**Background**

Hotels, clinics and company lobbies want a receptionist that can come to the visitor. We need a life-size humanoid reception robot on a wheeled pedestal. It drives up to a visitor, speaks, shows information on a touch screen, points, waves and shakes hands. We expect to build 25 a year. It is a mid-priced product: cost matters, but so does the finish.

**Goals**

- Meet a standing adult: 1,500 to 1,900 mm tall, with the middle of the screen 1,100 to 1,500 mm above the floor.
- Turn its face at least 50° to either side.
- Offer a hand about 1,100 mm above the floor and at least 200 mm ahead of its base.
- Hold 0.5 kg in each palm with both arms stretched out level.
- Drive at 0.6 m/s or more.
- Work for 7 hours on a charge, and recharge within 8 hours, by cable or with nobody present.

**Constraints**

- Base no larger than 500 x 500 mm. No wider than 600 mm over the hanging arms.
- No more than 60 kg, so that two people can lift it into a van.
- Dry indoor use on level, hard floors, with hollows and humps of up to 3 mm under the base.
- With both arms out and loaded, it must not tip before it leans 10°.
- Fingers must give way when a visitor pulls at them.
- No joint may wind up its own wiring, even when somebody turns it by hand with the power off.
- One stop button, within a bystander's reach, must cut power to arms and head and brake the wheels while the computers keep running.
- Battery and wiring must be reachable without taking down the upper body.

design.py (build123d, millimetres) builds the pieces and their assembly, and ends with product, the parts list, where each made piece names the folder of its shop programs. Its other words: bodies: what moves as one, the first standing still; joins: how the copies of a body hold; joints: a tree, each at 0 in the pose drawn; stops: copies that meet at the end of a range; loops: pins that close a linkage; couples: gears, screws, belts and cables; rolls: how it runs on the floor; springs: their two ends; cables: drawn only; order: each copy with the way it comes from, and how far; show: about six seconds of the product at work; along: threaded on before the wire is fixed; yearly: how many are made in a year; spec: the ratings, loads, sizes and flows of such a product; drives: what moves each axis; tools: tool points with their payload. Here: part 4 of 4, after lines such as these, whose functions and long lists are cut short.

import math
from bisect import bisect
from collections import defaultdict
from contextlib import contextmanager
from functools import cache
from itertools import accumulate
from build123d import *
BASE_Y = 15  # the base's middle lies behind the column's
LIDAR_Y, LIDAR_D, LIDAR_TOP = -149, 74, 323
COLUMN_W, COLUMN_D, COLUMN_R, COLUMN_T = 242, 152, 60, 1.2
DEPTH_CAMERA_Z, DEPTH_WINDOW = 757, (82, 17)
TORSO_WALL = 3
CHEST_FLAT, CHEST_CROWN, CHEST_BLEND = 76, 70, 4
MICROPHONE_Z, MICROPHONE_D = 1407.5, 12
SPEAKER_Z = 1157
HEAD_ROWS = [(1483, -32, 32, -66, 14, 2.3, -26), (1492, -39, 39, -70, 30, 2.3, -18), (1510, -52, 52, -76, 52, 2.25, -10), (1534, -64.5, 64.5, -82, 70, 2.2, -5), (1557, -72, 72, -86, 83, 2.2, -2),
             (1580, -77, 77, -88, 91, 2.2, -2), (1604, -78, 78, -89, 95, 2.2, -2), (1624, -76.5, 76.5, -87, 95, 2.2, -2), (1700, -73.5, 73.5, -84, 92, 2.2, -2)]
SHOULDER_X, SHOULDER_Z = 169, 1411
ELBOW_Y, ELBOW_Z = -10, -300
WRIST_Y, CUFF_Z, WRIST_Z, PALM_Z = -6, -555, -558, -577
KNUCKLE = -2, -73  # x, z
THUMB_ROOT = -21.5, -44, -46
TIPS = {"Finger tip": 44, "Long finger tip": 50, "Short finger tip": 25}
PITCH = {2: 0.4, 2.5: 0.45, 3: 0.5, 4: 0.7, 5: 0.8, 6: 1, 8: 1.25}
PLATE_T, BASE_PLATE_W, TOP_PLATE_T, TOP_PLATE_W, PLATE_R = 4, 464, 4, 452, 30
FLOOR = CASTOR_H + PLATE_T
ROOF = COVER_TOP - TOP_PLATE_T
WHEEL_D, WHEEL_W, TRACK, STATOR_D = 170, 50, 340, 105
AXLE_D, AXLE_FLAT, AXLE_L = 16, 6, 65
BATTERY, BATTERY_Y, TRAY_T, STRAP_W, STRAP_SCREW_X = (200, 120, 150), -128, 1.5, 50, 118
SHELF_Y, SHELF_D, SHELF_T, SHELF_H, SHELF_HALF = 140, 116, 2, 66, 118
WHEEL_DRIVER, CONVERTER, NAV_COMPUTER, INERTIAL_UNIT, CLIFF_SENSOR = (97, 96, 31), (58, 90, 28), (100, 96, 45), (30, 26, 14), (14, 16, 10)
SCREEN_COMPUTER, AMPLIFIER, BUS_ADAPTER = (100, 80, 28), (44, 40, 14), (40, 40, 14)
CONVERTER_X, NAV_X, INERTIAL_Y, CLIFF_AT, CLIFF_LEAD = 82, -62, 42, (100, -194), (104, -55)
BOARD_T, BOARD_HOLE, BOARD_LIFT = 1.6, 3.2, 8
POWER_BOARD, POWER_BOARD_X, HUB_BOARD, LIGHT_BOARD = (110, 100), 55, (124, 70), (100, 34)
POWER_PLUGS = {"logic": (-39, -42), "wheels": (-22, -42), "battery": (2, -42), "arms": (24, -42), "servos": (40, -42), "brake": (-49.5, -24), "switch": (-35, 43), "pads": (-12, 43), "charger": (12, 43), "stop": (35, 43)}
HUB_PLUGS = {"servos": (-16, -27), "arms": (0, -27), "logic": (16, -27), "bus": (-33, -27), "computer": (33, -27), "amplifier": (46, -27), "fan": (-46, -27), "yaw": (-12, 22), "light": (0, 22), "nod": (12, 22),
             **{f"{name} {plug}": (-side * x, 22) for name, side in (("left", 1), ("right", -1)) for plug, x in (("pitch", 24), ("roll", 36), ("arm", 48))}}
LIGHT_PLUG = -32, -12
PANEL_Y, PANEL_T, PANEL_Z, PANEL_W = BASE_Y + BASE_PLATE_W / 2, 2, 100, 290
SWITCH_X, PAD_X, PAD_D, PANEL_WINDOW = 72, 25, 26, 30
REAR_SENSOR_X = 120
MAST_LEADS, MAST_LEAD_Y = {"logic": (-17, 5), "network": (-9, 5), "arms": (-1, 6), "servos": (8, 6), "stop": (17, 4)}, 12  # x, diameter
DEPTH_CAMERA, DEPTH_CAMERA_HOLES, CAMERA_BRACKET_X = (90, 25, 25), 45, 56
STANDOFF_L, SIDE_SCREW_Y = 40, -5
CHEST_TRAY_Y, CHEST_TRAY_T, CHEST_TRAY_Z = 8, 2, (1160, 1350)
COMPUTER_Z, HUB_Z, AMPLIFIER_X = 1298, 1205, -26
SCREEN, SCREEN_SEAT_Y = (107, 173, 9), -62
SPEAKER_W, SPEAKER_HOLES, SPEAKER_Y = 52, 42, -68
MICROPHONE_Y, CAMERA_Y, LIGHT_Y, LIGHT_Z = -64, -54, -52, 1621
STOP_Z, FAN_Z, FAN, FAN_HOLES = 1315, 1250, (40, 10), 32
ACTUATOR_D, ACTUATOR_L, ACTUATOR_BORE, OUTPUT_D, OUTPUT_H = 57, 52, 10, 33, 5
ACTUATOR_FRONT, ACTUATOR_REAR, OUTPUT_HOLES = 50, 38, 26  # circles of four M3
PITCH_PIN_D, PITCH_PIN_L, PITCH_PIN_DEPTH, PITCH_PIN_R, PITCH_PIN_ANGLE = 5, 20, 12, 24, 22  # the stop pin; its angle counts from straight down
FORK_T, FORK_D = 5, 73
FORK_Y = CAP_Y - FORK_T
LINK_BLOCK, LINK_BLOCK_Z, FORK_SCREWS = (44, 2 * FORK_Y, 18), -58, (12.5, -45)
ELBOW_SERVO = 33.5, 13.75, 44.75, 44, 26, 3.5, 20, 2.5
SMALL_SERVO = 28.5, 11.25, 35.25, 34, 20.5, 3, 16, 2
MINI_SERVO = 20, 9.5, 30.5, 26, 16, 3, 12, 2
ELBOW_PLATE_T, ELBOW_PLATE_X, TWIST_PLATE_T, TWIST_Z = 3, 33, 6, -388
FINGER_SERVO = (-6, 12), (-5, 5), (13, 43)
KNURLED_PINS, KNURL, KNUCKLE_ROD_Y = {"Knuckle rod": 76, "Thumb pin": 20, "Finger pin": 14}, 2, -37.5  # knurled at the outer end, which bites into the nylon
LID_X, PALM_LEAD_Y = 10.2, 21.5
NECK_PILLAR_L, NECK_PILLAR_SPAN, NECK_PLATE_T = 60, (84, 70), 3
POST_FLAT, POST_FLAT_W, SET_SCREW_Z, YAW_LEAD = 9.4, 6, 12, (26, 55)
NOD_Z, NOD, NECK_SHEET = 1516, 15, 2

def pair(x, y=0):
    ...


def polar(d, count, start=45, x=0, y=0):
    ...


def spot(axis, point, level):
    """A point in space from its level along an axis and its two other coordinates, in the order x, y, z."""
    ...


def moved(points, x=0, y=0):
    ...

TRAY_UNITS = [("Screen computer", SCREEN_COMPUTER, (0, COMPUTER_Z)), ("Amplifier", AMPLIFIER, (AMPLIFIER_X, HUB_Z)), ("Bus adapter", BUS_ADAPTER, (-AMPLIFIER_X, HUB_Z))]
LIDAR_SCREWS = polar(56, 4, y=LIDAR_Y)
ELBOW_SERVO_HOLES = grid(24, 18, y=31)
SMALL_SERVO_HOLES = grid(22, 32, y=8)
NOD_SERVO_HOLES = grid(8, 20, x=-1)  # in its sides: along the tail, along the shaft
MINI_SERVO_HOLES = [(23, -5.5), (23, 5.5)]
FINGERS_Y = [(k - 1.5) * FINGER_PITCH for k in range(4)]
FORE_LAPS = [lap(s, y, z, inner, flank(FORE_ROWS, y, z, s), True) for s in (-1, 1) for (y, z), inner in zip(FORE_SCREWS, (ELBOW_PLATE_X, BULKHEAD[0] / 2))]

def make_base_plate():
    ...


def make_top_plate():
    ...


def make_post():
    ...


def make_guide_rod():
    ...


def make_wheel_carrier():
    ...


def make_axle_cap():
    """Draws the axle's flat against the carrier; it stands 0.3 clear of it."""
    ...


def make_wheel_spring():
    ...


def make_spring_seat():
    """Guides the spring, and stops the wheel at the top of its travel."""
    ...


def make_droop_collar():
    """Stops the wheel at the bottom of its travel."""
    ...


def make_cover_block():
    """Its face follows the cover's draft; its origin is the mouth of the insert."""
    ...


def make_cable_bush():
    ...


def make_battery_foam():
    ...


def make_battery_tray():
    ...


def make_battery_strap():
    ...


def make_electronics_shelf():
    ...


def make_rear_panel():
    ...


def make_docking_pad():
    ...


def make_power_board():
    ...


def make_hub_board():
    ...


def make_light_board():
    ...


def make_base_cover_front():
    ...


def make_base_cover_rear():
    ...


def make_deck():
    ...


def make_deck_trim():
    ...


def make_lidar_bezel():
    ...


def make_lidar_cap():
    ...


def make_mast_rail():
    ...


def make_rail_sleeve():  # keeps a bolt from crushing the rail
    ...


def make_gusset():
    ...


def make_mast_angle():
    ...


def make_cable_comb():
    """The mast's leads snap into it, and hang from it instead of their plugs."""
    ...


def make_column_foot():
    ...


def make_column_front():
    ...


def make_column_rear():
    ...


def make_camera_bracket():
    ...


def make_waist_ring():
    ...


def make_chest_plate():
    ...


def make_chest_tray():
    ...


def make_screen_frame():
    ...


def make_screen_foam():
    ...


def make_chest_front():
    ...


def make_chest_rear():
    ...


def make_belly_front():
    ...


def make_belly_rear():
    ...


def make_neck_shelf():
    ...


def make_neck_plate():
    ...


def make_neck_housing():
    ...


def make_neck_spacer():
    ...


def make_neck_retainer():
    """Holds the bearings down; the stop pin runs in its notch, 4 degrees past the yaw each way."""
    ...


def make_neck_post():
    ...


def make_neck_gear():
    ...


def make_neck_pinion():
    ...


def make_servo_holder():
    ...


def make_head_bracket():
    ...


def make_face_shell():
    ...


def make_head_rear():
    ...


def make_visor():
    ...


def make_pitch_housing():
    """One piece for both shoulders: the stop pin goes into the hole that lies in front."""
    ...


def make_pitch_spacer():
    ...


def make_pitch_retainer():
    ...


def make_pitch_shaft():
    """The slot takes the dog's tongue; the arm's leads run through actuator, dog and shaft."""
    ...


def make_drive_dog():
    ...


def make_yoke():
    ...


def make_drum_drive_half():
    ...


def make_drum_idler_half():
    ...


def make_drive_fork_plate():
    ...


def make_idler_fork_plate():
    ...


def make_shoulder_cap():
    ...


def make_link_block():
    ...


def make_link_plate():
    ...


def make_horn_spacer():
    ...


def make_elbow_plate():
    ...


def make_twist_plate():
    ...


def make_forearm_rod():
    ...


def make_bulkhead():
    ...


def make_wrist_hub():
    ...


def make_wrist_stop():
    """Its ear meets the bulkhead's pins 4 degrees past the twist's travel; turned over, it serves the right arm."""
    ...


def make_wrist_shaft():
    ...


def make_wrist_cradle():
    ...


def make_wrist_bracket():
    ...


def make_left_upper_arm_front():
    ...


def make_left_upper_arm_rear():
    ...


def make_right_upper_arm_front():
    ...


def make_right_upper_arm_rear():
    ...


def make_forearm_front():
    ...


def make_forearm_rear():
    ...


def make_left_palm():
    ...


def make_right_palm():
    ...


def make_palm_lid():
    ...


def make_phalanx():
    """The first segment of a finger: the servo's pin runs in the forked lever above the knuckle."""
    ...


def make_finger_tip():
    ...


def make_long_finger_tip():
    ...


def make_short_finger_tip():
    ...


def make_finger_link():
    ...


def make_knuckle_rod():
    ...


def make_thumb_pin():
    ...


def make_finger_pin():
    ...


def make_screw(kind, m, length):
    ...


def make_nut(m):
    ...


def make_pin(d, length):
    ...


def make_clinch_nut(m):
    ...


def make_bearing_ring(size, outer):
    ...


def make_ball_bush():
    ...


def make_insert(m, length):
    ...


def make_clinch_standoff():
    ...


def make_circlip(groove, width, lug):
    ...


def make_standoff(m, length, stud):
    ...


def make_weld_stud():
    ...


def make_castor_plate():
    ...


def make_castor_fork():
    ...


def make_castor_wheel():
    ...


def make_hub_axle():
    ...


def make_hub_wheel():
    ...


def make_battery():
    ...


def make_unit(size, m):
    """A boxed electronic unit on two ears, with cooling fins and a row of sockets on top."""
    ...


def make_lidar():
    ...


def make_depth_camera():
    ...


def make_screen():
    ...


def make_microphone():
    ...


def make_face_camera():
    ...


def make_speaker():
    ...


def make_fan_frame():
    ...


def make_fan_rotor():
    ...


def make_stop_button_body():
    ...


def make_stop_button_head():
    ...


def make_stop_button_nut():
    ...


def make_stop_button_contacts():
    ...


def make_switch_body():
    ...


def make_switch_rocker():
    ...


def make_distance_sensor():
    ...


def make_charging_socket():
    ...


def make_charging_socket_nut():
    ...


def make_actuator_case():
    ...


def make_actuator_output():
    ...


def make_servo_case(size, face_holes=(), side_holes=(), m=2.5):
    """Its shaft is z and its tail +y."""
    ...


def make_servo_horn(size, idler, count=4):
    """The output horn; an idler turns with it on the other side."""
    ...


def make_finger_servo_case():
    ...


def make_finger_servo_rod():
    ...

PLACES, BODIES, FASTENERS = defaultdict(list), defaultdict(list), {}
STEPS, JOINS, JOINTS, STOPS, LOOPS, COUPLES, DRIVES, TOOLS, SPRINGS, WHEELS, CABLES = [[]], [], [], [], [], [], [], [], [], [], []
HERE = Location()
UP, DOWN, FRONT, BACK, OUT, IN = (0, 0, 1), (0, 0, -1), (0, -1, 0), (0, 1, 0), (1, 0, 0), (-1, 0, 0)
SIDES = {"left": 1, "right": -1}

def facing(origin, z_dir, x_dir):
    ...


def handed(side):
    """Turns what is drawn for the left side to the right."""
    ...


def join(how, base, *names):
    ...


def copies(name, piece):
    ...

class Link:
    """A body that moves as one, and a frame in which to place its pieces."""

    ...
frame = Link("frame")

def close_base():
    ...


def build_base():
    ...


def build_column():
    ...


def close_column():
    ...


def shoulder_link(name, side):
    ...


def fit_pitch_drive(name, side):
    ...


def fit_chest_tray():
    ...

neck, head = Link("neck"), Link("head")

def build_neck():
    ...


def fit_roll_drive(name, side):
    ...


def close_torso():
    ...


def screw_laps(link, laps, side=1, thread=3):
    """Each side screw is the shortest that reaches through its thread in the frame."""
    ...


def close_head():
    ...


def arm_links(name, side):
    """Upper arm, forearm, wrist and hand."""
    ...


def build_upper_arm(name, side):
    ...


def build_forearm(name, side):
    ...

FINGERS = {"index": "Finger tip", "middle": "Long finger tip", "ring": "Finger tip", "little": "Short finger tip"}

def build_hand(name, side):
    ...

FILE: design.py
def build_arm(name, side):
    upper, fore, *_ = arm_links(name, side)
    plates = [upper.at(handed(side) * facing((0, way * FORK_Y, 0), (0, way, 0), (-way, 0, 0))) for way in (-1, 1)]
    driven = plates[0].put("Drive fork plate", HERE, UP)
    plates[0].screws("Cap", 3, 10, polar(OUTPUT_HOLES, 4), FORK_T)
    with plates[1].group(f"{name} idler plate", UP, 30):
        idler = plates[1].put("Idler fork plate")
        rings = plates[1].bearing("6802", HERE, shoulder_link(name, side), UP)
    join("press", idler, rings[1])
    join("press", f"Yoke-{len(PLACES['Idler fork plate'])}", rings[0])
    with upper.group(f"{name} arm", DOWN, 60):
        build_upper_arm(name, side)
        build_forearm(name, side)
        build_hand(name, side)
        fore.put("Forearm rear", HERE, BACK, 70)
        fore.put("Forearm front", HERE, FRONT, 70)
        screw_laps(fore, FORE_LAPS, thread=ELBOW_PLATE_T)
    for plate, piece in zip(plates, (driven, idler)):
        plate.screws("Countersunk", 4, 12, pair(*FORK_SCREWS), FORK_T)
        join("snap", piece, plate.put("Shoulder cap", Pos(0, 0, FORK_T), UP, 20))


build_base()
build_column()
for name, side in SIDES.items():
    fit_pitch_drive(name, side)
build_neck()
fit_chest_tray()
for name, side in SIDES.items():
    fit_roll_drive(name, side)
close_torso()
close_head()
for name, side in SIDES.items():
    build_arm(name, side)
close_column()
close_base()


# ---------------------------------------------------------------- leads
def lead(d, *route, finish="black rubber"):
    """Straight runs between corners, bent at over three diameters. A link in the route carries the corners after it."""
    link, corners = frame, []
    for item in route:
        if isinstance(item, Link):
            link = item
        else:
            corners.append((link.name, Vector(link.point(*item))))
    ways = [(b - a).normalized() for (_, a), (_, b) in zip(corners, corners[1:])]
    through = [(*corners[0], ways[0])]
    for (name, corner), a, b in zip(corners[1:], ways, ways[1:]):
        reach = max(3.1 * d * math.tan(math.radians(a.get_angle(b)) / 2), 1)
        through += [(name, corner - a * reach, a), (name, corner + b * reach, b)]
    through.append((*corners[-1], ways[-1]))
    CABLES.append({"d": d, "finish": finish, "through": [[name, [round(v, 2) for v in p], [round(v, 4) for v in way]] for name, p, way in through]})

def rise(x, y, z, to):
    """From a socket that looks up, to a height."""
    return [(x, y, z), (x, y, to)]


def power_plug(name, to):
    x, y = POWER_PLUGS[name]
    return rise(POWER_BOARD_X + x, SHELF_Y + y, FLOOR + SHELF_H + SHELF_T + BOARD_LIFT + BOARD_T, to)


def base_socket(size, x, to, level=FLOOR, y=SHELF_Y):
    return rise(x, y - size[1] / 2 + 5, level + size[2], to)


def nav_socket(x, to):
    return base_socket(NAV_COMPUTER, x, to, FLOOR + SHELF_H + SHELF_T)


def hub_plug(name, to):
    x, z = HUB_PLUGS[name]
    return [(-x, y, HUB_Z + z) for y in (CHEST_TRAY_Y + CHEST_TRAY_T + BOARD_LIFT + BOARD_T, to)]


def tray_socket(piece, x, to):
    size, (_, z) = next((size, at) for name, size, at in TRAY_UNITS if name == piece)
    return [(x, y, z - size[1] / 2 + 5) for y in (CHEST_TRAY_Y - size[2], to)]


def wire_base():
    lead(7, (88, BATTERY_Y + BATTERY[1] / 2 + 6, 205), (88, 45, 205), *power_plug("battery", 205)[::-1])
    lead(6, *power_plug("wheels", 175), (31, 60, 175), (31, 59, 126), *base_socket(WHEEL_DRIVER, 31, 126)[::-1])
    lead(3, *power_plug("brake", 162), (6, 76, 162), (6, 76, 116), *base_socket(WHEEL_DRIVER, 6, 116)[::-1])
    lead(5, *power_plug("servos", 170), (95, 64, 170), (95, 64, 120), *base_socket(CONVERTER, 95, 120)[::-1])
    lead(4, *power_plug("logic", 170), (16, 66, 170), (-62, 68, 120), *base_socket(CONVERTER, -62, 120)[::-1])
    lead(4, *base_socket(CONVERTER, -97, 117), (-97, 70, 117), (-97, 70, 202), *nav_socket(-97, 202)[::-1])
    lead(3, *base_socket(WHEEL_DRIVER, -10, 118), (-10, 76, 118), (-22, 76, 200), *nav_socket(-22, 200)[::-1])
    lead(3, *base_socket(INERTIAL_UNIT, 0, 100, y=INERTIAL_Y), (0, 74, 100), (-32, 74, 100), (-32, 74, 200), *nav_socket(-32, 200)[::-1])
    lead(3.5, (0, LIDAR_Y + 16, ROOF + TOP_PLATE_T), (0, LIDAR_Y + 16, 243), (-88, -60, 243), *nav_socket(-88, 243)[::-1])
    lead(4, *nav_socket(-58, 241), (-22, 40, 241), (-22, 0, 241), (-22, 0, 680), (0, 0, DEPTH_CAMERA_Z), (0, -COLUMN_D / 2 + COLUMN_T + 0.5 + DEPTH_CAMERA[1], DEPTH_CAMERA_Z))
    lead(3, (-SWITCH_X, PANEL_Y - 22, PANEL_Z + 3.5), (-SWITCH_X, 192, PANEL_Z + 3.5), (-SWITCH_X, 192, 120), (-SWITCH_X, 207, 134), (-SWITCH_X, 207, 168), (20, 207, 168), *power_plug("switch", 168)[::-1])
    lead(4, (SWITCH_X - 3.8, PANEL_Y - 14, PANEL_Z), (SWITCH_X - 3.8, 197, PANEL_Z), (SWITCH_X - 3.8, 197, 118), (70, 209, 135), (67, 209, 168), *power_plug("charger", 168)[::-1])
    for x, socket, z in ((-REAR_SENSOR_X, -69, 203), (REAR_SENSOR_X, -51, 212)):
        lead(2.5, (x, PANEL_Y - 14, PANEL_Z), (x, 212, PANEL_Z), (x, 212, z), (socket, 212, z), *nav_socket(socket, z)[::-1])
    for name, side in SIDES.items():
        (x, y, z), top = power_plug("pads", 161)
        lead(2.5, (side * PAD_X, PANEL_Y - 10, PANEL_Z), (side * PAD_X, 204, PANEL_Z), (side * PAD_X, 204, 128), (x + 2 * side, 204, 145), (x + 2 * side, 204, top[2]), *rise(x + 2 * side, y, z, top[2])[::-1])
        end = side * (TRACK / 2 - AXLE_L), BASE_Y, WHEEL_D / 2 + 2  # clears the gusset when the wheel droops
        lead(6, Link(f"{name} wheel carrier"), end, (side * 85, *end[1:]), frame, (side * 88, 42, 124), (side * 42, 55, 124), *base_socket(WHEEL_DRIVER, side * 42, 124)[::-1])
        (x, y), (hole_x, hole_y) = CLIFF_AT, CLIFF_LEAD
        upper = [(hole_x, hole_y, 234), (-80, hole_y, 234), *nav_socket(-80, 234)[::-1]] if side > 0 else [(-hole_x, hole_y, 215), *nav_socket(-105, 215)[::-1]]
        lead(2.5, (side * x, y + CLIFF_SENSOR[1] / 2, 63), (side * x, y + 30, 63), (side * hole_x, hole_y, 62), *upper)


def wire_mast():
    def riser(name, below, low, high, *above):
        x, d = MAST_LEADS[name]
        lead(d, *below, (x, MAST_LEAD_Y, low), (x, MAST_LEAD_Y, high), *above)

    riser("arms", [*power_plug("arms", 190), (-1, 50, 190)], 190, 1070, (0, 42, 1130), *hub_plug("arms", 42)[::-1])
    riser("servos", [*base_socket(CONVERTER, 70, 121), (70, 62, 121), (70, 62, 222), (8, 48, 222)], 222, 1070, (16, 42, 1130), *hub_plug("servos", 42)[::-1])
    riser("logic", [*base_socket(CONVERTER, -74, 119), (-74, 64, 119), (-74, 64, 222), (-17, 40, 222)], 222, 1070, (-16, 42, 1130), *hub_plug("logic", 42)[::-1])
    riser("network", [*nav_socket(-44, 208), (-9, 50, 208)], 208, 1060, (-5, -24, 1125), (-5, -24, 1190), (-5, -38, 1225), *tray_socket("Screen computer", -5, -38)[::-1])
    riser("stop", [*power_plug("stop", 241), (17, 40, 241)], 241, 1040, (26, 22, 1090), (26, 54, 1140), (30, 54, STOP_Z), (15, 54, STOP_Z))


def wire_chest():
    inside = CHEST_FLAT - TORSO_WALL
    lead(4, *hub_plug("computer", 34), (-33, 34, 1146), (-33, -30, 1146), *tray_socket("Screen computer", -31, -35)[::-1])
    lead(2.5, *hub_plug("amplifier", 30), (-46, 30, 1152), (-42, -16, 1152), *tray_socket("Amplifier", -42, -16)[::-1])
    lead(2.5, *hub_plug("bus", 30), (33, 30, 1152), (33, -16, 1152), *tray_socket("Bus adapter", 24, -16)[::-1])
    lead(2.5, *hub_plug("fan", 45), (46, inside - 10, FAN_Z), (FAN[0] / 2, inside - 10, FAN_Z))
    lead(3, *tray_socket("Screen computer", -16, -31), *tray_socket("Amplifier", -16, -31)[::-1])
    lead(3, *tray_socket("Screen computer", 40, -31), *tray_socket("Bus adapter", 40, -31)[::-1])
    lead(2.5, *tray_socket("Amplifier", -26, -15), (-24, -15, SPEAKER_Z + 8), (-13, -22, SPEAKER_Z), (-13, SPEAKER_Y + 33, SPEAKER_Z))
    lead(5, *tray_socket("Screen computer", 24, -39), (24, -39, 1330), (24, -inside + SCREEN[2] + 6, 1330))
    lead(2.5, *tray_socket("Screen computer", 10, -50), (0, -50, MICROPHONE_Z), (0, MICROPHONE_Y + BOARD_T, MICROPHONE_Z))
    lead(3, *hub_plug("yaw", 31), (22, 36, 1280), (22, 36, 1345), (*YAW_LEAD, 1362), (*YAW_LEAD, 1398), (SMALL_SERVO[0] / 2, YAW_LEAD[1], 1398))
    lead(3, *hub_plug("nod", 32), (-12, 22, 1285), (-12, 22, 1355), (2.5, 8, 1366), (2.5, 0, 1380), neck, (2.5, 0, 1500), (29, 0, 1500), (29, 10, 1566), (5, 10, 1566), (5, 10, NOD_Z + SMALL_SERVO[2]))
    x, z = LIGHT_PLUG[0], LIGHT_Z + LIGHT_PLUG[1]
    lead(2.5, *hub_plug("light", 31), (-4, 14, 1285), (-4, 14, 1350), (-2, 2.5, 1372), neck, (-2, 2.5, 1500), (-29, 6, 1500), head, (-42, 14, 1560), (x, 0, z), (x, LIGHT_Y, z))
    lead(3.5, *tray_socket("Screen computer", -42, -34), (-42, -34, 1345), (-1.5, -1.5, 1372), neck, (-1.5, -1.5, 1500), (-29, -3, 1500), head, (-31, -39, 1516), (-4, -39, 1518), (-4, CAMERA_Y + BOARD_T, 1518))


def wire_arm(name, side):
    shoulder, (upper, fore, wrist, hand) = shoulder_link(name, side), arm_links(name, side)
    flip = lambda *points: [(side * x, y, z) for x, y, z in points]
    lead(4, *hub_plug(f"{name} pitch", 33), *flip((32, 30, 1362), (26, -52, 1362), (26, -52, SHOULDER_Z), (26, -ACTUATOR_D / 2 - 2.5, SHOULDER_Z)))

    def through_shaft(plug, y, z):
        """Along under the neck shelf at that height, up through its middle, and out along the pitch axis."""
        _, (x, back, _) = route = hub_plug(f"{name} {plug}", 34)
        return [*route, (x, back, z), (x, side * y, z), *flip((7, side * y, z), (7, side * y, SHOULDER_Z)), shoulder, (-33.5, y, 0)]

    lead(3.5, *through_shaft("roll", 2.4, 1367), (-33.5, 2.4, -19), (-17, 5, -28), (-8, 14, -30.6))
    servo_top = ELBOW_Z + ELBOW_SERVO[2]
    slack = (12, -2, -92), (14, 32, -112), (-16, 30, -135), (-16, -28, -142), (14, -26, -170)  # drawn out as the arm rolls
    lead(4, *through_shaft("arm", -2.2, 1372), (-33.5, -2.2, -26), upper, *flip((-27.2, -2, -41), (-28, -2, -72), *slack, (-8, -14, -200), (-8, -14, servo_top)))
    lead(3, upper, *flip((8, -14, servo_top), (8, -14, -205), (6, 20, -205), (0, 15, -300), (0, 15, -322)), fore, (0, 15, TWIST_Z + SMALL_SERVO[3]))
    lead(2.5, fore, (0, WRIST_Y - SMALL_SERVO[1], -370), (0, -28, -370), (0, -27, -415), (18, -22, -440), (-14, -22, -468), (0, -24, -488), (0, -24, -510), wrist, (0, -21, -522), (0, -PALM_LEAD_Y, -541), (0, -MINI_SERVO[3] / 2, -541))
    palm, tops = hand.at(Pos(0, 0, PALM_Z - WRIST_Z)), KNUCKLE[1] + FINGER_SERVO[2][1]
    socket = lambda x, y: rise(side * x, y, tops, tops + 8)
    lead(2.5, wrist, (0, MINI_SERVO[3] / 2, -541), (0, PALM_LEAD_Y, -541), palm, (0, PALM_LEAD_Y, -12), (side, FINGERS_Y[-1] + 2, -24), socket(1, FINGERS_Y[-1] + 2)[0])
    for x, a, b in zip((-4, 1, -4), FINGERS_Y, FINGERS_Y[1:]):
        lead(2.5, palm, *socket(x, a), *socket(x, b)[::-1])
    lead(2.5, palm, *socket(6, FINGERS_Y[0]), *flip((-5, -29.1, -22), (THUMB_ROOT[0] + FINGER_SERVO[1][1], -38.8, -22)))


wire_base()
wire_mast()
wire_chest()
for name, side in SIDES.items():
    wire_arm(name, side)


# ---------------------------------------------------------------- parts list
PAINT, BLACK = "#6c7b7e paint", "black plastic"
ALUMINIUM, SHEET_ALUMINIUM, STEEL, NYLON = "aluminium 6061-T6", "aluminium 5052-H32", "mild steel S235", "PA12"
MADE = [  # material, finish, pieces
    (STEEL, "zinc steel", ["Base plate", "Top plate", "Gusset", "Rail sleeve"]),
    ("galvanised steel DX51D", "zinc steel", ["Battery tray", "Battery strap", "Electronics shelf"]),
    (STEEL, PAINT, ["Deck"]),
    ("steel DC01", PAINT, ["Column front", "Column rear"]),
    ("hardened shaft steel", "steel", ["Guide rod"]),
    ("steel C45", "steel", ["Wrist shaft"]),
    ("spring steel", "steel", ["Wheel spring"]),
    ("stainless steel 304", "stainless steel", ["Finger link", *KNURLED_PINS]),
    ("stainless steel 303", "stainless steel", ["Pitch shaft", "Drive dog"]),
    ("brass C360", "brass", ["Docking pad", "Neck gear", "Neck pinion"]),
    (ALUMINIUM, "aluminium", ["Post", "Wheel carrier", "Axle cap", "Mast rail", "Mast angle", "Chest plate", "Screen frame", "Neck plate", "Neck housing", "Neck spacer", "Neck retainer", "Neck post", "Pitch housing", "Pitch spacer",
                              "Pitch retainer", "Yoke", "Link block", "Link plate", "Horn spacer", "Elbow plate", "Twist plate", "Forearm rod", "Bulkhead", "Wrist hub", "Wrist stop", "Wrist cradle"]),
    (ALUMINIUM, "black paint", ["Drive fork plate", "Idler fork plate"]),
    (SHEET_ALUMINIUM, "aluminium", ["Chest tray", "Neck shelf", "Servo holder", "Head bracket"]),
    (SHEET_ALUMINIUM, "black paint", ["Wrist bracket"]),
    ("ABS", PAINT, ["Base cover front", "Base cover rear"]),
    ("ABS", BLACK, ["Deck trim"]),
    ("foam", BLACK, ["Screen foam", "Battery foam"]),
    (NYLON, BLACK, ["Spring seat", "Droop collar", "Cover block", "Cable bush", "Cable comb", "Rear panel", "Camera bracket"]),
    (NYLON, "black paint", ["Waist ring"]),
    (NYLON, PAINT, ["Lidar bezel", "Lidar cap", "Column foot", "Chest front", "Chest rear", "Belly front", "Belly rear", "Face shell", "Head rear", "Drum drive half", "Drum idler half", "Shoulder cap",
                    "Left upper arm front", "Left upper arm rear", "Right upper arm front", "Right upper arm rear", "Forearm front", "Forearm rear"]),
    (NYLON, "#4a5659 paint", ["Left palm", "Right palm", "Palm lid", "Phalanx", *TIPS]),
    ("resin", "#101418 plastic", ["Visor"]),  # smoked, and lets the light through
    ("FR4", "green plastic", ["Power board", "Hub board", "Light board"]),
]


def threads(m, points, span, axis="z", male=False, pitch=None):
    return [{"male": male, "d": m, "pitch": pitch or PITCH[m], "from": spot(axis, p, span[0]), "to": spot(axis, p, span[1])} for p in points]


def bought(name, finish, material=None, **parts):
    """The parts of one bought unit: name=(grams, threads)."""
    material = material or next((metal for metal in ("steel", "brass", "aluminium") if metal in finish), "ABS")
    return {part.replace("_", " "): {"bought": name, "finish": finish, "material": material, "grams": grams, **({"threads": tapped[0]} if tapped else {})} for part, (grams, *tapped) in parts.items()}


def case_threads(size, face_holes=(), side_holes=(), m=2.5):
    return [t for way in (-1, 1) for points, half, axis in ((face_holes, size[3] / 2, "z"), (side_holes, size[0] / 2, "x")) for t in threads(m, points, (way * half, way * (half - 5)), axis)]


def horn_threads(size, idler, count=4):
    t, _, h, circle, m = size[3:]
    ways = (1, -1)[: 1 + idler]
    centre = [n for way in ways for n in threads(3, [(0, 0)], (way * (t / 2 + h), way * (t / 2 - 3)))] if count == 2 else []
    return centre + [n for way in ways for n in threads(m, polar(circle, count, 45 if count == 4 else 0), (way * (t / 2 + h), way * (t / 2 + 0.1)))]


MIDDLE = [(0, 0)]
BOUGHT = {
    **bought("swivel castor, top plate 60 x 60, 50 x 20 rubber, 40 kg", "zinc steel", Castor_plate=[86], Castor_fork=[93], Castor_wheel=[33]),
    **bought("hub servo motor 6.5 inch, 24 V 150 W, 5 N m, rubber tyre, 4096-line encoder", "black rubber", "aluminium", Hub_motor_case=[1300], Hub_motor_output=[1700]),
    **bought("linear ball bush 12 x 21 x 30, standard, 410 N", "steel", Ball_bush=[42]),
    **bought("LiFePO4 battery 25.6 V 24 Ah with 40 A protection board and thermistor", BLACK, Battery=[6200]),
    **bought("two-axis hub motor driver 24 V 2 x 15 A, CAN, with stop input", BLACK, "aluminium", Wheel_driver=[430]),
    **bought("DC-DC converter 24 V to 12 V 15 A", "aluminium", Converter=[290]),
    **bought("fanless computer 12 V 15 W with CAN, Ethernet and USB", BLACK, "aluminium", Navigation_computer=[560]),
    **bought("inertial unit, USB 5 V", BLACK, Inertial_unit=[20]),
    **bought("infrared cliff sensor 5 V", BLACK, Cliff_sensor=[5]),
    **bought("snap-in ultrasonic distance sensor for an 18 mm hole, 2 m, 5 V", BLACK, Distance_sensor=[12]),
    **bought("2D lidar 25 m, USB 5 V 2.5 W", BLACK, Lidar=[190, threads(3, moved(LIDAR_SCREWS, y=-LIDAR_Y), (0, 7))]),
    **bought("stereo depth camera 90 x 25 x 25, USB 5 V 3.5 W", BLACK, "aluminium", Depth_camera=[72, threads(3, pair(DEPTH_CAMERA_HOLES / 2), (DEPTH_CAMERA[1], DEPTH_CAMERA[1] - 5), "y")]),
    **bought("snap-in rocker switch for a 20 mm hole, 10 A 30 V DC", BLACK, Main_switch=[4], Main_switch_rocker=[1]),
    **bought("GX16 charging socket with nut, 2 pins, 7 A", "chrome steel", Charging_socket=[9, threads(16, MIDDLE, (0, 11.5), male=True, pitch=1)], Charging_socket_nut=[1.2, threads(16, MIDDLE, (0, 2), pitch=1)]),
    **bought("weld stud M4 x 16, ISO 13918 PT, steel 4.8, copper plated", "steel", Weld_stud=[2, threads(4, MIDDLE, (2, 16), male=True)]),
    **bought("brass spacer M3 x 40 with a 6 mm stud", "brass", Shell_standoff=[8, threads(3, MIDDLE, (0, -6), male=True) + threads(3, MIDDLE, (STANDOFF_L, STANDOFF_L - 12))]),
    **bought("female-female hexagon standoff M4 x 60, 7 across flats, brass", "brass", Neck_pillar=[19, threads(4, MIDDLE, (0, 12)) + threads(4, MIDDLE, (NECK_PILLAR_L, NECK_PILLAR_L - 12))]),
    **bought("shaft circlip DIN 471 25 x 1.2, groove 23.9 x 1.3", "spring steel", Circlip_25=[2]),
    **bought("shaft circlip DIN 471 20 x 1.2, groove 19 x 1.3", "spring steel", Circlip_20=[1.3]),
    **bought("hardened dowel pin 5 m6 x 20, steel, ISO 8734", "steel", Pitch_stop_pin=[3.1]),
    **bought("brushless servo actuator 57 x 57, hollow shaft 10, 24 V, 40:1 planetary, 10 N m, with driver and absolute encoder", "blackened steel",
             Shoulder_actuator_case=[310, threads(3, polar(ACTUATOR_FRONT, 4), (0, -9)) + threads(3, polar(ACTUATOR_REAR, 4), (-ACTUATOR_L, 6 - ACTUATOR_L))],
             Shoulder_actuator_output=[52, threads(3, polar(OUTPUT_HOLES, 4), (OUTPUT_H, OUTPUT_H - 7))]),
    **bought("bus servo 33.5 x 58.5 x 44, 12 V, 350:1, 13.5 N m stall, with idler", BLACK, "aluminium", Elbow_servo_case=[150, case_threads(ELBOW_SERVO, ELBOW_SERVO_HOLES)], Elbow_servo_output=[15, horn_threads(ELBOW_SERVO, True)]),
    **bought("bus servo 28.5 x 46.5 x 34, 12 V, 350:1, 4.1 N m stall", BLACK, "aluminium", Small_servo_case=[76, case_threads(SMALL_SERVO, SMALL_SERVO_HOLES)], Small_servo_output=[6, horn_threads(SMALL_SERVO, False)]),
    **bought("bus servo 28.5 x 46.5 x 34, 12 V, 350:1, 4.1 N m stall, with idler", BLACK, "aluminium", Nod_servo_case=[76, case_threads(SMALL_SERVO, side_holes=NOD_SERVO_HOLES)], Nod_servo_output=[9, horn_threads(SMALL_SERVO, True)]),
    **bought("bus servo 20 x 40 x 26, 12 V, 320:1, 2.4 N m stall, with idler", BLACK, "aluminium", Wrist_servo_case=[52, case_threads(MINI_SERVO, side_holes=MINI_SERVO_HOLES, m=2)], Wrist_servo_output=[4, horn_threads(MINI_SERVO, True, 2)]),
    **bought("micro linear bus servo, 12 V, 10 mm stroke, 40 N, gives way over 70 N", BLACK, Finger_servo_case=[15], Finger_servo_output=[2]),
    **bought("fanless computer 12 V 12 W with HDMI, Ethernet, CAN and USB", BLACK, "aluminium", Screen_computer=[280]),
    **bought("audio amplifier 12 V 5 W", BLACK, Amplifier=[30]),
    **bought("USB to servo bus adapter 5 V", BLACK, Bus_adapter=[20]),
    **bought("7-inch touch screen 600 x 1024, HDMI, USB 5 V 3 W", "#0b0e16 plastic", Screen=[260]),
    **bought("USB microphone module 5 V", BLACK, Microphone=[5]),
    **bought("USB camera module 33 x 33, M12 lens, 5 V", BLACK, Face_camera=[16]),
    **bought("2-inch loudspeaker, 4 ohm 5 W", BLACK, "steel", Speaker=[105]),
    **bought("axial fan 40 x 40 x 10, 12 V, 11 m3/h", BLACK, Fan_frame=[10], Fan_rotor=[5]),
    **bought("mushroom stop button for a 22 mm hole, latching, two opening contacts, 3 A 24 V", BLACK, Stop_button=[14, threads(22, MIDDLE, (-0.5, -13), male=True, pitch=1.5)], Stop_button_head=[14],
             Stop_button_nut=[4, threads(22, MIDDLE, (0, 6), pitch=1.5)], Stop_button_contacts=[28]),
    "Board standoff": {"bought": "STANDOFF M3x10"},
    "Insert M3": {"bought": "INSERT M3x4"},
    "Insert M4": {"bought": "INSERT M4x8"},
}
BOUGHT["Stop button head"]["finish"], BOUGHT["Castor wheel"]["finish"] = "red plastic", "black rubber"


def arm_pose(name, pitch=0, roll=0, elbow=0, twist=0, bend=0, fingers=0, thumb=0):
    joints = {"shoulder pitch": pitch, "shoulder roll": roll, "elbow": elbow, "wrist twist": twist, "wrist bend": bend, **dict.fromkeys(FINGERS, fingers), "thumb": thumb}
    return {f"{name} {joint}": value for joint, value in joints.items()}


def scene(seconds, left=(), right=(), yaw=0, nod=0, travel=300):
    return {"move": {"roll": travel, "neck yaw": yaw, "neck pitch": nod, **arm_pose("left", *left), **arm_pose("right", *right)}, "seconds": seconds}


WAVE = 80, 25, 85, 70
SHOW = [
    scene(1.2, yaw=30),
    {"light": True, "seconds": 0.2},
    scene(1.5, left=(*WAVE, -25), yaw=10),
    scene(0.6, left=(*WAVE, 25), yaw=10, nod=10),
    scene(0.6, left=(*WAVE, -25, 0, 3)),
    scene(1.2, left=(*WAVE, -25, 0, 3), right=(30, 10, 60, -20), yaw=-20),
    scene(0.8, left=(*WAVE, -25, 0, 3), right=(30, 10, 70, -20, -10, 6), yaw=-20, nod=12),
]

if __name__ == "__main__":
    assembly = Compound(children=[
        *copies("Base plate", make_base_plate()),  # Base plate
        *copies("Cable bush", make_cable_bush()),  # Cable bush
        *copies("Castor plate", make_castor_plate()),  # Castor plate
        *copies("Castor fork", make_castor_fork()),  # Castor fork
        *copies("Castor wheel", make_castor_wheel()),  # Castor wheel
        *copies("Cliff sensor", make_unit(CLIFF_SENSOR, 3)),  # Cliff sensor
        *copies("Inertial unit", make_unit(INERTIAL_UNIT, 3)),  # Inertial unit
        *copies("Wheel driver", make_unit(WHEEL_DRIVER, 4)),  # Wheel driver
        *copies("Converter", make_unit(CONVERTER, 4)),  # Converter
        *copies("Rear panel", make_rear_panel()),  # Rear panel
        *copies("Main switch", make_switch_body()),  # Main switch
        *copies("Main switch rocker", make_switch_rocker()),  # Main switch rocker
        *copies("Distance sensor", make_distance_sensor()),  # Distance sensor
        *copies("Charging socket", make_charging_socket()),  # Charging socket
        *copies("Charging socket nut", make_charging_socket_nut()),  # Charging socket nut
        *copies("Docking pad", make_docking_pad()),  # Docking pad
        *copies("Electronics shelf", make_electronics_shelf()),  # Electronics shelf
        *copies("Board standoff", make_clinch_standoff()),  # Board standoff
        *copies("Power board", make_power_board()),  # Power board
        *copies("Navigation computer", make_unit(NAV_COMPUTER, 4)),  # Navigation computer
        *copies("Mast rail", make_mast_rail()),  # Mast rail
        *copies("Rail sleeve", make_rail_sleeve()),  # Rail sleeve
        *copies("Gusset", make_gusset()),  # Gusset
        *copies("Guide rod", make_guide_rod()),  # Guide rod
        *copies("Droop collar", make_droop_collar()),  # Droop collar
        *copies("Wheel carrier", make_wheel_carrier()),  # Wheel carrier
        *copies("Ball bush", make_ball_bush()),  # Ball bush
        *copies("Hub motor case", make_hub_axle()),  # Hub motor case
        *copies("Hub motor output", make_hub_wheel()),  # Hub motor output
        *copies("Axle cap", make_axle_cap()),  # Axle cap
        *copies("Wheel spring", make_wheel_spring()),  # Wheel spring
        *copies("Spring seat", make_spring_seat()),  # Spring seat
        *copies("Battery tray", make_battery_tray()),  # Battery tray
        *copies("Battery", make_battery()),  # Battery
        *copies("Battery strap", make_battery_strap()),  # Battery strap
        *copies("Battery foam", make_battery_foam()),  # Battery foam
        *copies("Cover block", make_cover_block()),  # Cover block
        *copies("Insert M4", make_insert(4, 8)),  # Insert M4
        *copies("Post", make_post()),  # Post
        *copies("Top plate", make_top_plate()),  # Top plate
        *copies("Lidar", make_lidar()),  # Lidar
        *copies("Mast angle", make_mast_angle()),  # Mast angle
        *copies("Cable comb", make_cable_comb()),  # Cable comb
        *copies("Deck", make_deck()),  # Deck
        *copies("Weld stud", make_weld_stud()),  # Weld stud
        *copies("Deck trim", make_deck_trim()),  # Deck trim
        *copies("Column foot", make_column_foot()),  # Column foot
        *copies("Lidar bezel", make_lidar_bezel()),  # Lidar bezel
        *copies("Lidar cap", make_lidar_cap()),  # Lidar cap
        *copies("Camera bracket", make_camera_bracket()),  # Camera bracket
        *copies("Depth camera", make_depth_camera()),  # Depth camera
        *copies("Column front", make_column_front()),  # Column front
        *copies("Waist ring", make_waist_ring()),  # Waist ring
        *copies("Chest plate", make_chest_plate()),  # Chest plate
        *copies("Shell standoff", make_standoff(3, STANDOFF_L, 6)),  # Shell standoff
        *copies("Shoulder actuator case", make_actuator_case()),  # Shoulder actuator case
        *copies("Shoulder actuator output", make_actuator_output()),  # Shoulder actuator output
        *copies("Drive dog", make_drive_dog()),  # Drive dog
        *copies("Pitch shaft", make_pitch_shaft()),  # Pitch shaft
        *copies("Pitch retainer", make_pitch_retainer()),  # Pitch retainer
        *copies("Pitch spacer", make_pitch_spacer()),  # Pitch spacer
        *copies("Circlip 25", make_circlip(23.9, 3, 4.4)),  # Circlip 25
        *copies("Pitch housing", make_pitch_housing()),  # Pitch housing
        *copies("Pitch stop pin", make_pin(PITCH_PIN_D, PITCH_PIN_L)),  # Pitch stop pin
        *copies("Neck shelf", make_neck_shelf()),  # Neck shelf
        *copies("Small servo case", make_servo_case(SMALL_SERVO, SMALL_SERVO_HOLES)),  # Small servo case
        *copies("Small servo output", make_servo_horn(SMALL_SERVO, False)),  # Small servo output
        *copies("Neck pinion", make_neck_pinion()),  # Neck pinion
        *copies("Neck pillar", make_standoff(4, NECK_PILLAR_L, 0)),  # Neck pillar
        *copies("Neck post", make_neck_post()),  # Neck post
        *copies("Neck retainer", make_neck_retainer()),  # Neck retainer
        *copies("Neck spacer", make_neck_spacer()),  # Neck spacer
        *copies("Circlip 20", make_circlip(19, 2.6, 4)),  # Circlip 20
        *copies("Neck housing", make_neck_housing()),  # Neck housing
        *copies("Neck plate", make_neck_plate()),  # Neck plate
        *copies("Neck gear", make_neck_gear()),  # Neck gear
        *copies("Servo holder", make_servo_holder()),  # Servo holder
        *copies("Nod servo case", make_servo_case(SMALL_SERVO, side_holes=NOD_SERVO_HOLES)),  # Nod servo case
        *copies("Nod servo output", make_servo_horn(SMALL_SERVO, True)),  # Nod servo output
        *copies("Head bracket", make_head_bracket()),  # Head bracket
        *copies("Chest tray", make_chest_tray()),  # Chest tray
        *copies("Hub board", make_hub_board()),  # Hub board
        *copies("Screen computer", make_unit(SCREEN_COMPUTER, 3)),  # Screen computer
        *copies("Amplifier", make_unit(AMPLIFIER, 3)),  # Amplifier
        *copies("Bus adapter", make_unit(BUS_ADAPTER, 3)),  # Bus adapter
        *copies("Yoke", make_yoke()),  # Yoke
        *copies("Drum drive half", make_drum_drive_half()),  # Drum drive half
        *copies("Drum idler half", make_drum_idler_half()),  # Drum idler half
        *copies("Chest rear", make_chest_rear()),  # Chest rear
        *copies("Belly rear", make_belly_rear()),  # Belly rear
        *copies("Fan frame", make_fan_frame()),  # Fan frame
        *copies("Fan rotor", make_fan_rotor()),  # Fan rotor
        *copies("Stop button", make_stop_button_body()),  # Stop button
        *copies("Stop button head", make_stop_button_head()),  # Stop button head
        *copies("Stop button nut", make_stop_button_nut()),  # Stop button nut
        *copies("Stop button contacts", make_stop_button_contacts()),  # Stop button contacts
        *copies("Chest front", make_chest_front()),  # Chest front
        *copies("Belly front", make_belly_front()),  # Belly front
        *copies("Screen", make_screen()),  # Screen
        *copies("Screen foam", make_screen_foam()),  # Screen foam
        *copies("Screen frame", make_screen_frame()),  # Screen frame
        *copies("Microphone", make_microphone()),  # Microphone
        *copies("Speaker", make_speaker()),  # Speaker
        *copies("Face shell", make_face_shell()),  # Face shell
        *copies("Visor", make_visor()),  # Visor
        *copies("Light board", make_light_board()),  # Light board
        *copies("Face camera", make_face_camera()),  # Face camera
        *copies("Head rear", make_head_rear()),  # Head rear
        *copies("Drive fork plate", make_drive_fork_plate()),  # Drive fork plate
        *copies("Idler fork plate", make_idler_fork_plate()),  # Idler fork plate
        *copies("Link block", make_link_block()),  # Link block
        *copies("Link plate", make_link_plate()),  # Link plate
        *copies("Elbow servo case", make_servo_case(ELBOW_SERVO, ELBOW_SERVO_HOLES)),  # Elbow servo case
        *copies("Elbow servo output", make_servo_horn(ELBOW_SERVO, True)),  # Elbow servo output
        *copies("Left upper arm rear", make_left_upper_arm_rear()),  # Left upper arm rear
        *copies("Left upper arm front", make_left_upper_arm_front()),  # Left upper arm front
        *copies("Horn spacer", make_horn_spacer()),  # Horn spacer
        *copies("Twist plate", make_twist_plate()),  # Twist plate
        *copies("Forearm rod", make_forearm_rod()),  # Forearm rod
        *copies("Elbow plate", make_elbow_plate()),  # Elbow plate
        *copies("Wrist hub", make_wrist_hub()),  # Wrist hub
        *copies("Wrist stop", make_wrist_stop()),  # Wrist stop
        *copies("Wrist shaft", make_wrist_shaft()),  # Wrist shaft
        *copies("Bulkhead", make_bulkhead()),  # Bulkhead
        *copies("Wrist cradle", make_wrist_cradle()),  # Wrist cradle
        *copies("Wrist servo case", make_servo_case(MINI_SERVO, side_holes=MINI_SERVO_HOLES, m=2)),  # Wrist servo case
        *copies("Wrist servo output", make_servo_horn(MINI_SERVO, True, 2)),  # Wrist servo output
        *copies("Left palm", make_left_palm()),  # Left palm
        *copies("Insert M3", make_insert(3, 4)),  # Insert M3
        *copies("Finger tip", make_finger_tip()),  # Finger tip
        *copies("Finger link", make_finger_link()),  # Finger link
        *copies("Phalanx", make_phalanx()),  # Phalanx
        *copies("Finger pin", make_finger_pin()),  # Finger pin
        *copies("Finger servo case", make_finger_servo_case()),  # Finger servo case
        *copies("Finger servo output", make_finger_servo_rod()),  # Finger servo output
        *copies("Long finger tip", make_long_finger_tip()),  # Long finger tip
        *copies("Short finger tip", make_short_finger_tip()),  # Short finger tip
        *copies("Knuckle rod", make_knuckle_rod()),  # Knuckle rod
        *copies("Thumb pin", make_thumb_pin()),  # Thumb pin
        *copies("Palm lid", make_palm_lid()),  # Palm lid
        *copies("Wrist bracket", make_wrist_bracket()),  # Wrist bracket
        *copies("Forearm rear", make_forearm_rear()),  # Forearm rear
        *copies("Forearm front", make_forearm_front()),  # Forearm front
        *copies("Shoulder cap", make_shoulder_cap()),  # Shoulder cap
        *copies("Right upper arm rear", make_right_upper_arm_rear()),  # Right upper arm rear
        *copies("Right upper arm front", make_right_upper_arm_front()),  # Right upper arm front
        *copies("Right palm", make_right_palm()),  # Right palm
        *copies("Column rear", make_column_rear()),  # Column rear
        *copies("Base cover front", make_base_cover_front()),  # Base cover front
        *copies("Base cover rear", make_base_cover_rear()),  # Base cover rear
        *copies("Bearing 688 inner ring", make_bearing_ring("688", False)),  # Bearing 688 inner ring
        *copies("Bearing 688 outer ring", make_bearing_ring("688", True)),  # Bearing 688 outer ring
        *copies("Bearing 6802 inner ring", make_bearing_ring("6802", False)),  # Bearing 6802 inner ring
        *copies("Bearing 6802 outer ring", make_bearing_ring("6802", True)),  # Bearing 6802 outer ring
        *copies("Bearing 6804 inner ring", make_bearing_ring("6804", False)),  # Bearing 6804 inner ring
        *copies("Bearing 6804 outer ring", make_bearing_ring("6804", True)),  # Bearing 6804 outer ring
        *copies("Bearing 6805 inner ring", make_bearing_ring("6805", False)),  # Bearing 6805 inner ring
        *copies("Bearing 6805 outer ring", make_bearing_ring("6805", True)),  # Bearing 6805 outer ring
        *copies("Button screw M2.5x6", make_screw("Button", 2.5, 6)),  # Button screw M2.5x6
        *copies("Button screw M3x6", make_screw("Button", 3, 6)),  # Button screw M3x6
        *copies("Button screw M3x8", make_screw("Button", 3, 8)),  # Button screw M3x8
        *copies("Button screw M3x12", make_screw("Button", 3, 12)),  # Button screw M3x12
        *copies("Button screw M3x14", make_screw("Button", 3, 14)),  # Button screw M3x14
        *copies("Button screw M3x16", make_screw("Button", 3, 16)),  # Button screw M3x16
        *copies("Button screw M3x20", make_screw("Button", 3, 20)),  # Button screw M3x20
        *copies("Button screw M3x25", make_screw("Button", 3, 25)),  # Button screw M3x25
        *copies("Button screw M4x10", make_screw("Button", 4, 10)),  # Button screw M4x10
        *copies("Button screw M6x14", make_screw("Button", 6, 14)),  # Button screw M6x14
        *copies("Cap screw M2x4", make_screw("Cap", 2, 4)),  # Cap screw M2x4
        *copies("Cap screw M2x5", make_screw("Cap", 2, 5)),  # Cap screw M2x5
        *copies("Cap screw M2x6", make_screw("Cap", 2, 6)),  # Cap screw M2x6
        *copies("Cap screw M2x10", make_screw("Cap", 2, 10)),  # Cap screw M2x10
        *copies("Cap screw M2.5x6", make_screw("Cap", 2.5, 6)),  # Cap screw M2.5x6
        *copies("Cap screw M2.5x10", make_screw("Cap", 2.5, 10)),  # Cap screw M2.5x10
        *copies("Cap screw M3x5", make_screw("Cap", 3, 5)),  # Cap screw M3x5
        *copies("Cap screw M3x6", make_screw("Cap", 3, 6)),  # Cap screw M3x6
        *copies("Cap screw M3x8", make_screw("Cap", 3, 8)),  # Cap screw M3x8
        *copies("Cap screw M3x10", make_screw("Cap", 3, 10)),  # Cap screw M3x10
        *copies("Cap screw M3x16", make_screw("Cap", 3, 16)),  # Cap screw M3x16
        *copies("Cap screw M3x60", make_screw("Cap", 3, 60)),  # Cap screw M3x60
        *copies("Cap screw M4x6", make_screw("Cap", 4, 6)),  # Cap screw M4x6
        *copies("Cap screw M4x8", make_screw("Cap", 4, 8)),  # Cap screw M4x8
        *copies("Cap screw M4x10", make_screw("Cap", 4, 10)),  # Cap screw M4x10
        *copies("Cap screw M4x20", make_screw("Cap", 4, 20)),  # Cap screw M4x20
        *copies("Cap screw M5x55", make_screw("Cap", 5, 55)),  # Cap screw M5x55
        *copies("Cap screw M6x16", make_screw("Cap", 6, 16)),  # Cap screw M6x16
        *copies("Cap screw M6x55", make_screw("Cap", 6, 55)),  # Cap screw M6x55
        *copies("Cap screw M8x20", make_screw("Cap", 8, 20)),  # Cap screw M8x20
        *copies("Cap screw M8x30", make_screw("Cap", 8, 30)),  # Cap screw M8x30
        *copies("Cap screw M8x55", make_screw("Cap", 8, 55)),  # Cap screw M8x55
        *copies("Clinch nut M3", make_clinch_nut(3)),  # Clinch nut M3
        *copies("Clinch nut M4", make_clinch_nut(4)),  # Clinch nut M4
        *copies("Countersunk screw M3x8", make_screw("Countersunk", 3, 8)),  # Countersunk screw M3x8
        *copies("Countersunk screw M3x10", make_screw("Countersunk", 3, 10)),  # Countersunk screw M3x10
        *copies("Countersunk screw M3x12", make_screw("Countersunk", 3, 12)),  # Countersunk screw M3x12
        *copies("Countersunk screw M3x40", make_screw("Countersunk", 3, 40)),  # Countersunk screw M3x40
        *copies("Countersunk screw M4x12", make_screw("Countersunk", 4, 12)),  # Countersunk screw M4x12
        *copies("Countersunk screw M4x14", make_screw("Countersunk", 4, 14)),  # Countersunk screw M4x14
        *copies("Countersunk screw M4x20", make_screw("Countersunk", 4, 20)),  # Countersunk screw M4x20
        *copies("Nut M4", make_nut(4)),  # Nut M4
        *copies("Nut M5", make_nut(5)),  # Nut M5
        *copies("Nut M6", make_nut(6)),  # Nut M6
        *copies("Nut M8", make_nut(8)),  # Nut M8
        *copies("Pin 2x8", make_pin(2, 8)),  # Pin 2x8
        *copies("Pin 2x14", make_pin(2, 14)),  # Pin 2x14
        *copies("Pin 2.5x12", make_pin(2.5, 12)),  # Pin 2.5x12
        *copies("Pin 2.5x16", make_pin(2.5, 16)),  # Pin 2.5x16
        *copies("Pin 4x10", make_pin(4, 10)),  # Pin 4x10

        *copies("Set screw M3x4", make_screw("Set", 3, 4)),  # Set screw M3x4
        *copies("Tapping screw 2.2x6.5", make_screw("Tapping", 2.2, 6.5)),  # Tapping screw 2.2x6.5
        *copies("Tapping screw 2.2x9.5", make_screw("Tapping", 2.2, 9.5)),  # Tapping screw 2.2x9.5
        *copies("Tapping screw 2.9x9.5", make_screw("Tapping", 2.9, 9.5)),  # Tapping screw 2.9x9.5
        *copies("Tapping screw 2.9x13", make_screw("Tapping", 2.9, 13)),  # Tapping screw 2.9x13
        *copies("Tapping screw 2.9x16", make_screw("Tapping", 2.9, 16)),  # Tapping screw 2.9x16
        *copies("Tapping screw 3.9x13", make_screw("Tapping", 3.9, 13)),  # Tapping screw 3.9x13
    ])

product = {
    "name": "Humanoid reception robot on a wheeled pedestal",
    "yearly": 25,
    "pieces": {**{name: {"folder": name.lower().replace(" ", "_"), "material": material, "finish": finish} for material, finish, names in MADE for name in names}, **BOUGHT, **FASTENERS},
    "bodies": dict(BODIES),
    "joins": JOINS,
    "joints": JOINTS,
    "stops": STOPS,
    "loops": LOOPS,
    "couples": COUPLES,
    "springs": SPRINGS,
    "drives": DRIVES,
    "tools": TOOLS,
    "rolls": {"along": FRONT, "wheels": WHEELS},
    # Supply rails, all from the 25.6 V 24 Ah battery (XT60, 2 x 4 mm2) through the 30 A fuse and the main relay, whose coil the main switch closes:
    #   24 V wheels, 15 A fuse: wheel driver (2.5 mm2); from it one lead to each hub motor, with its phases and encoder. CAN from the navigation computer.
    #   24 V logic, 5 A fuse: right converter, which gives 12 V logic, 5 A: navigation computer, and up the mast to the hub board and its 5 A fuse: screen computer, amplifier, fan, light board.
    #   24 V drives, behind the drive relay: 15 A fuse, up the mast (2.5 mm2) to the hub board; from it one lead with CAN to each of the four shoulder actuators (3 A peak, driver and encoder inside).
    #   24 V drives, 10 A fuse: left converter, which gives 12 V servos, 15 A: up the mast (2.5 mm2) to the hub board; from it one bus lead each to neck yaw and neck pitch (2.3 A peak),
    #     and one to each arm (7.5 A fuse), chained through elbow (4.4 A peak), wrist twist (2.3 A), wrist bend (2 A) and five finger servos (0.3 A). Each servo has its driver and encoder inside.
    #   5 V USB from the navigation computer: lidar, depth camera, inertial unit, cliff and distance sensors; from the screen computer: screen, microphone, face camera, bus adapter. Ethernet joins the two.
    #   Stop button: one contact opens the drive relay's coil, the other the wheel driver's enable input, which brakes the wheels. No joint has a brake.
    #   Charging, 29.2 V 5 A: socket or docking pads, each through a diode, and a 7.5 A fuse to the battery. The amplifier drives the speaker.
    "cables": CABLES,
    "order": STEPS[0],
    "show": SHOW,
    "spec": {"size": [None, None, HEAD_ROWS[-1][0]], "grams": 57000, "volts": 25.6, "watts": 85, "run_hours": 7},
}
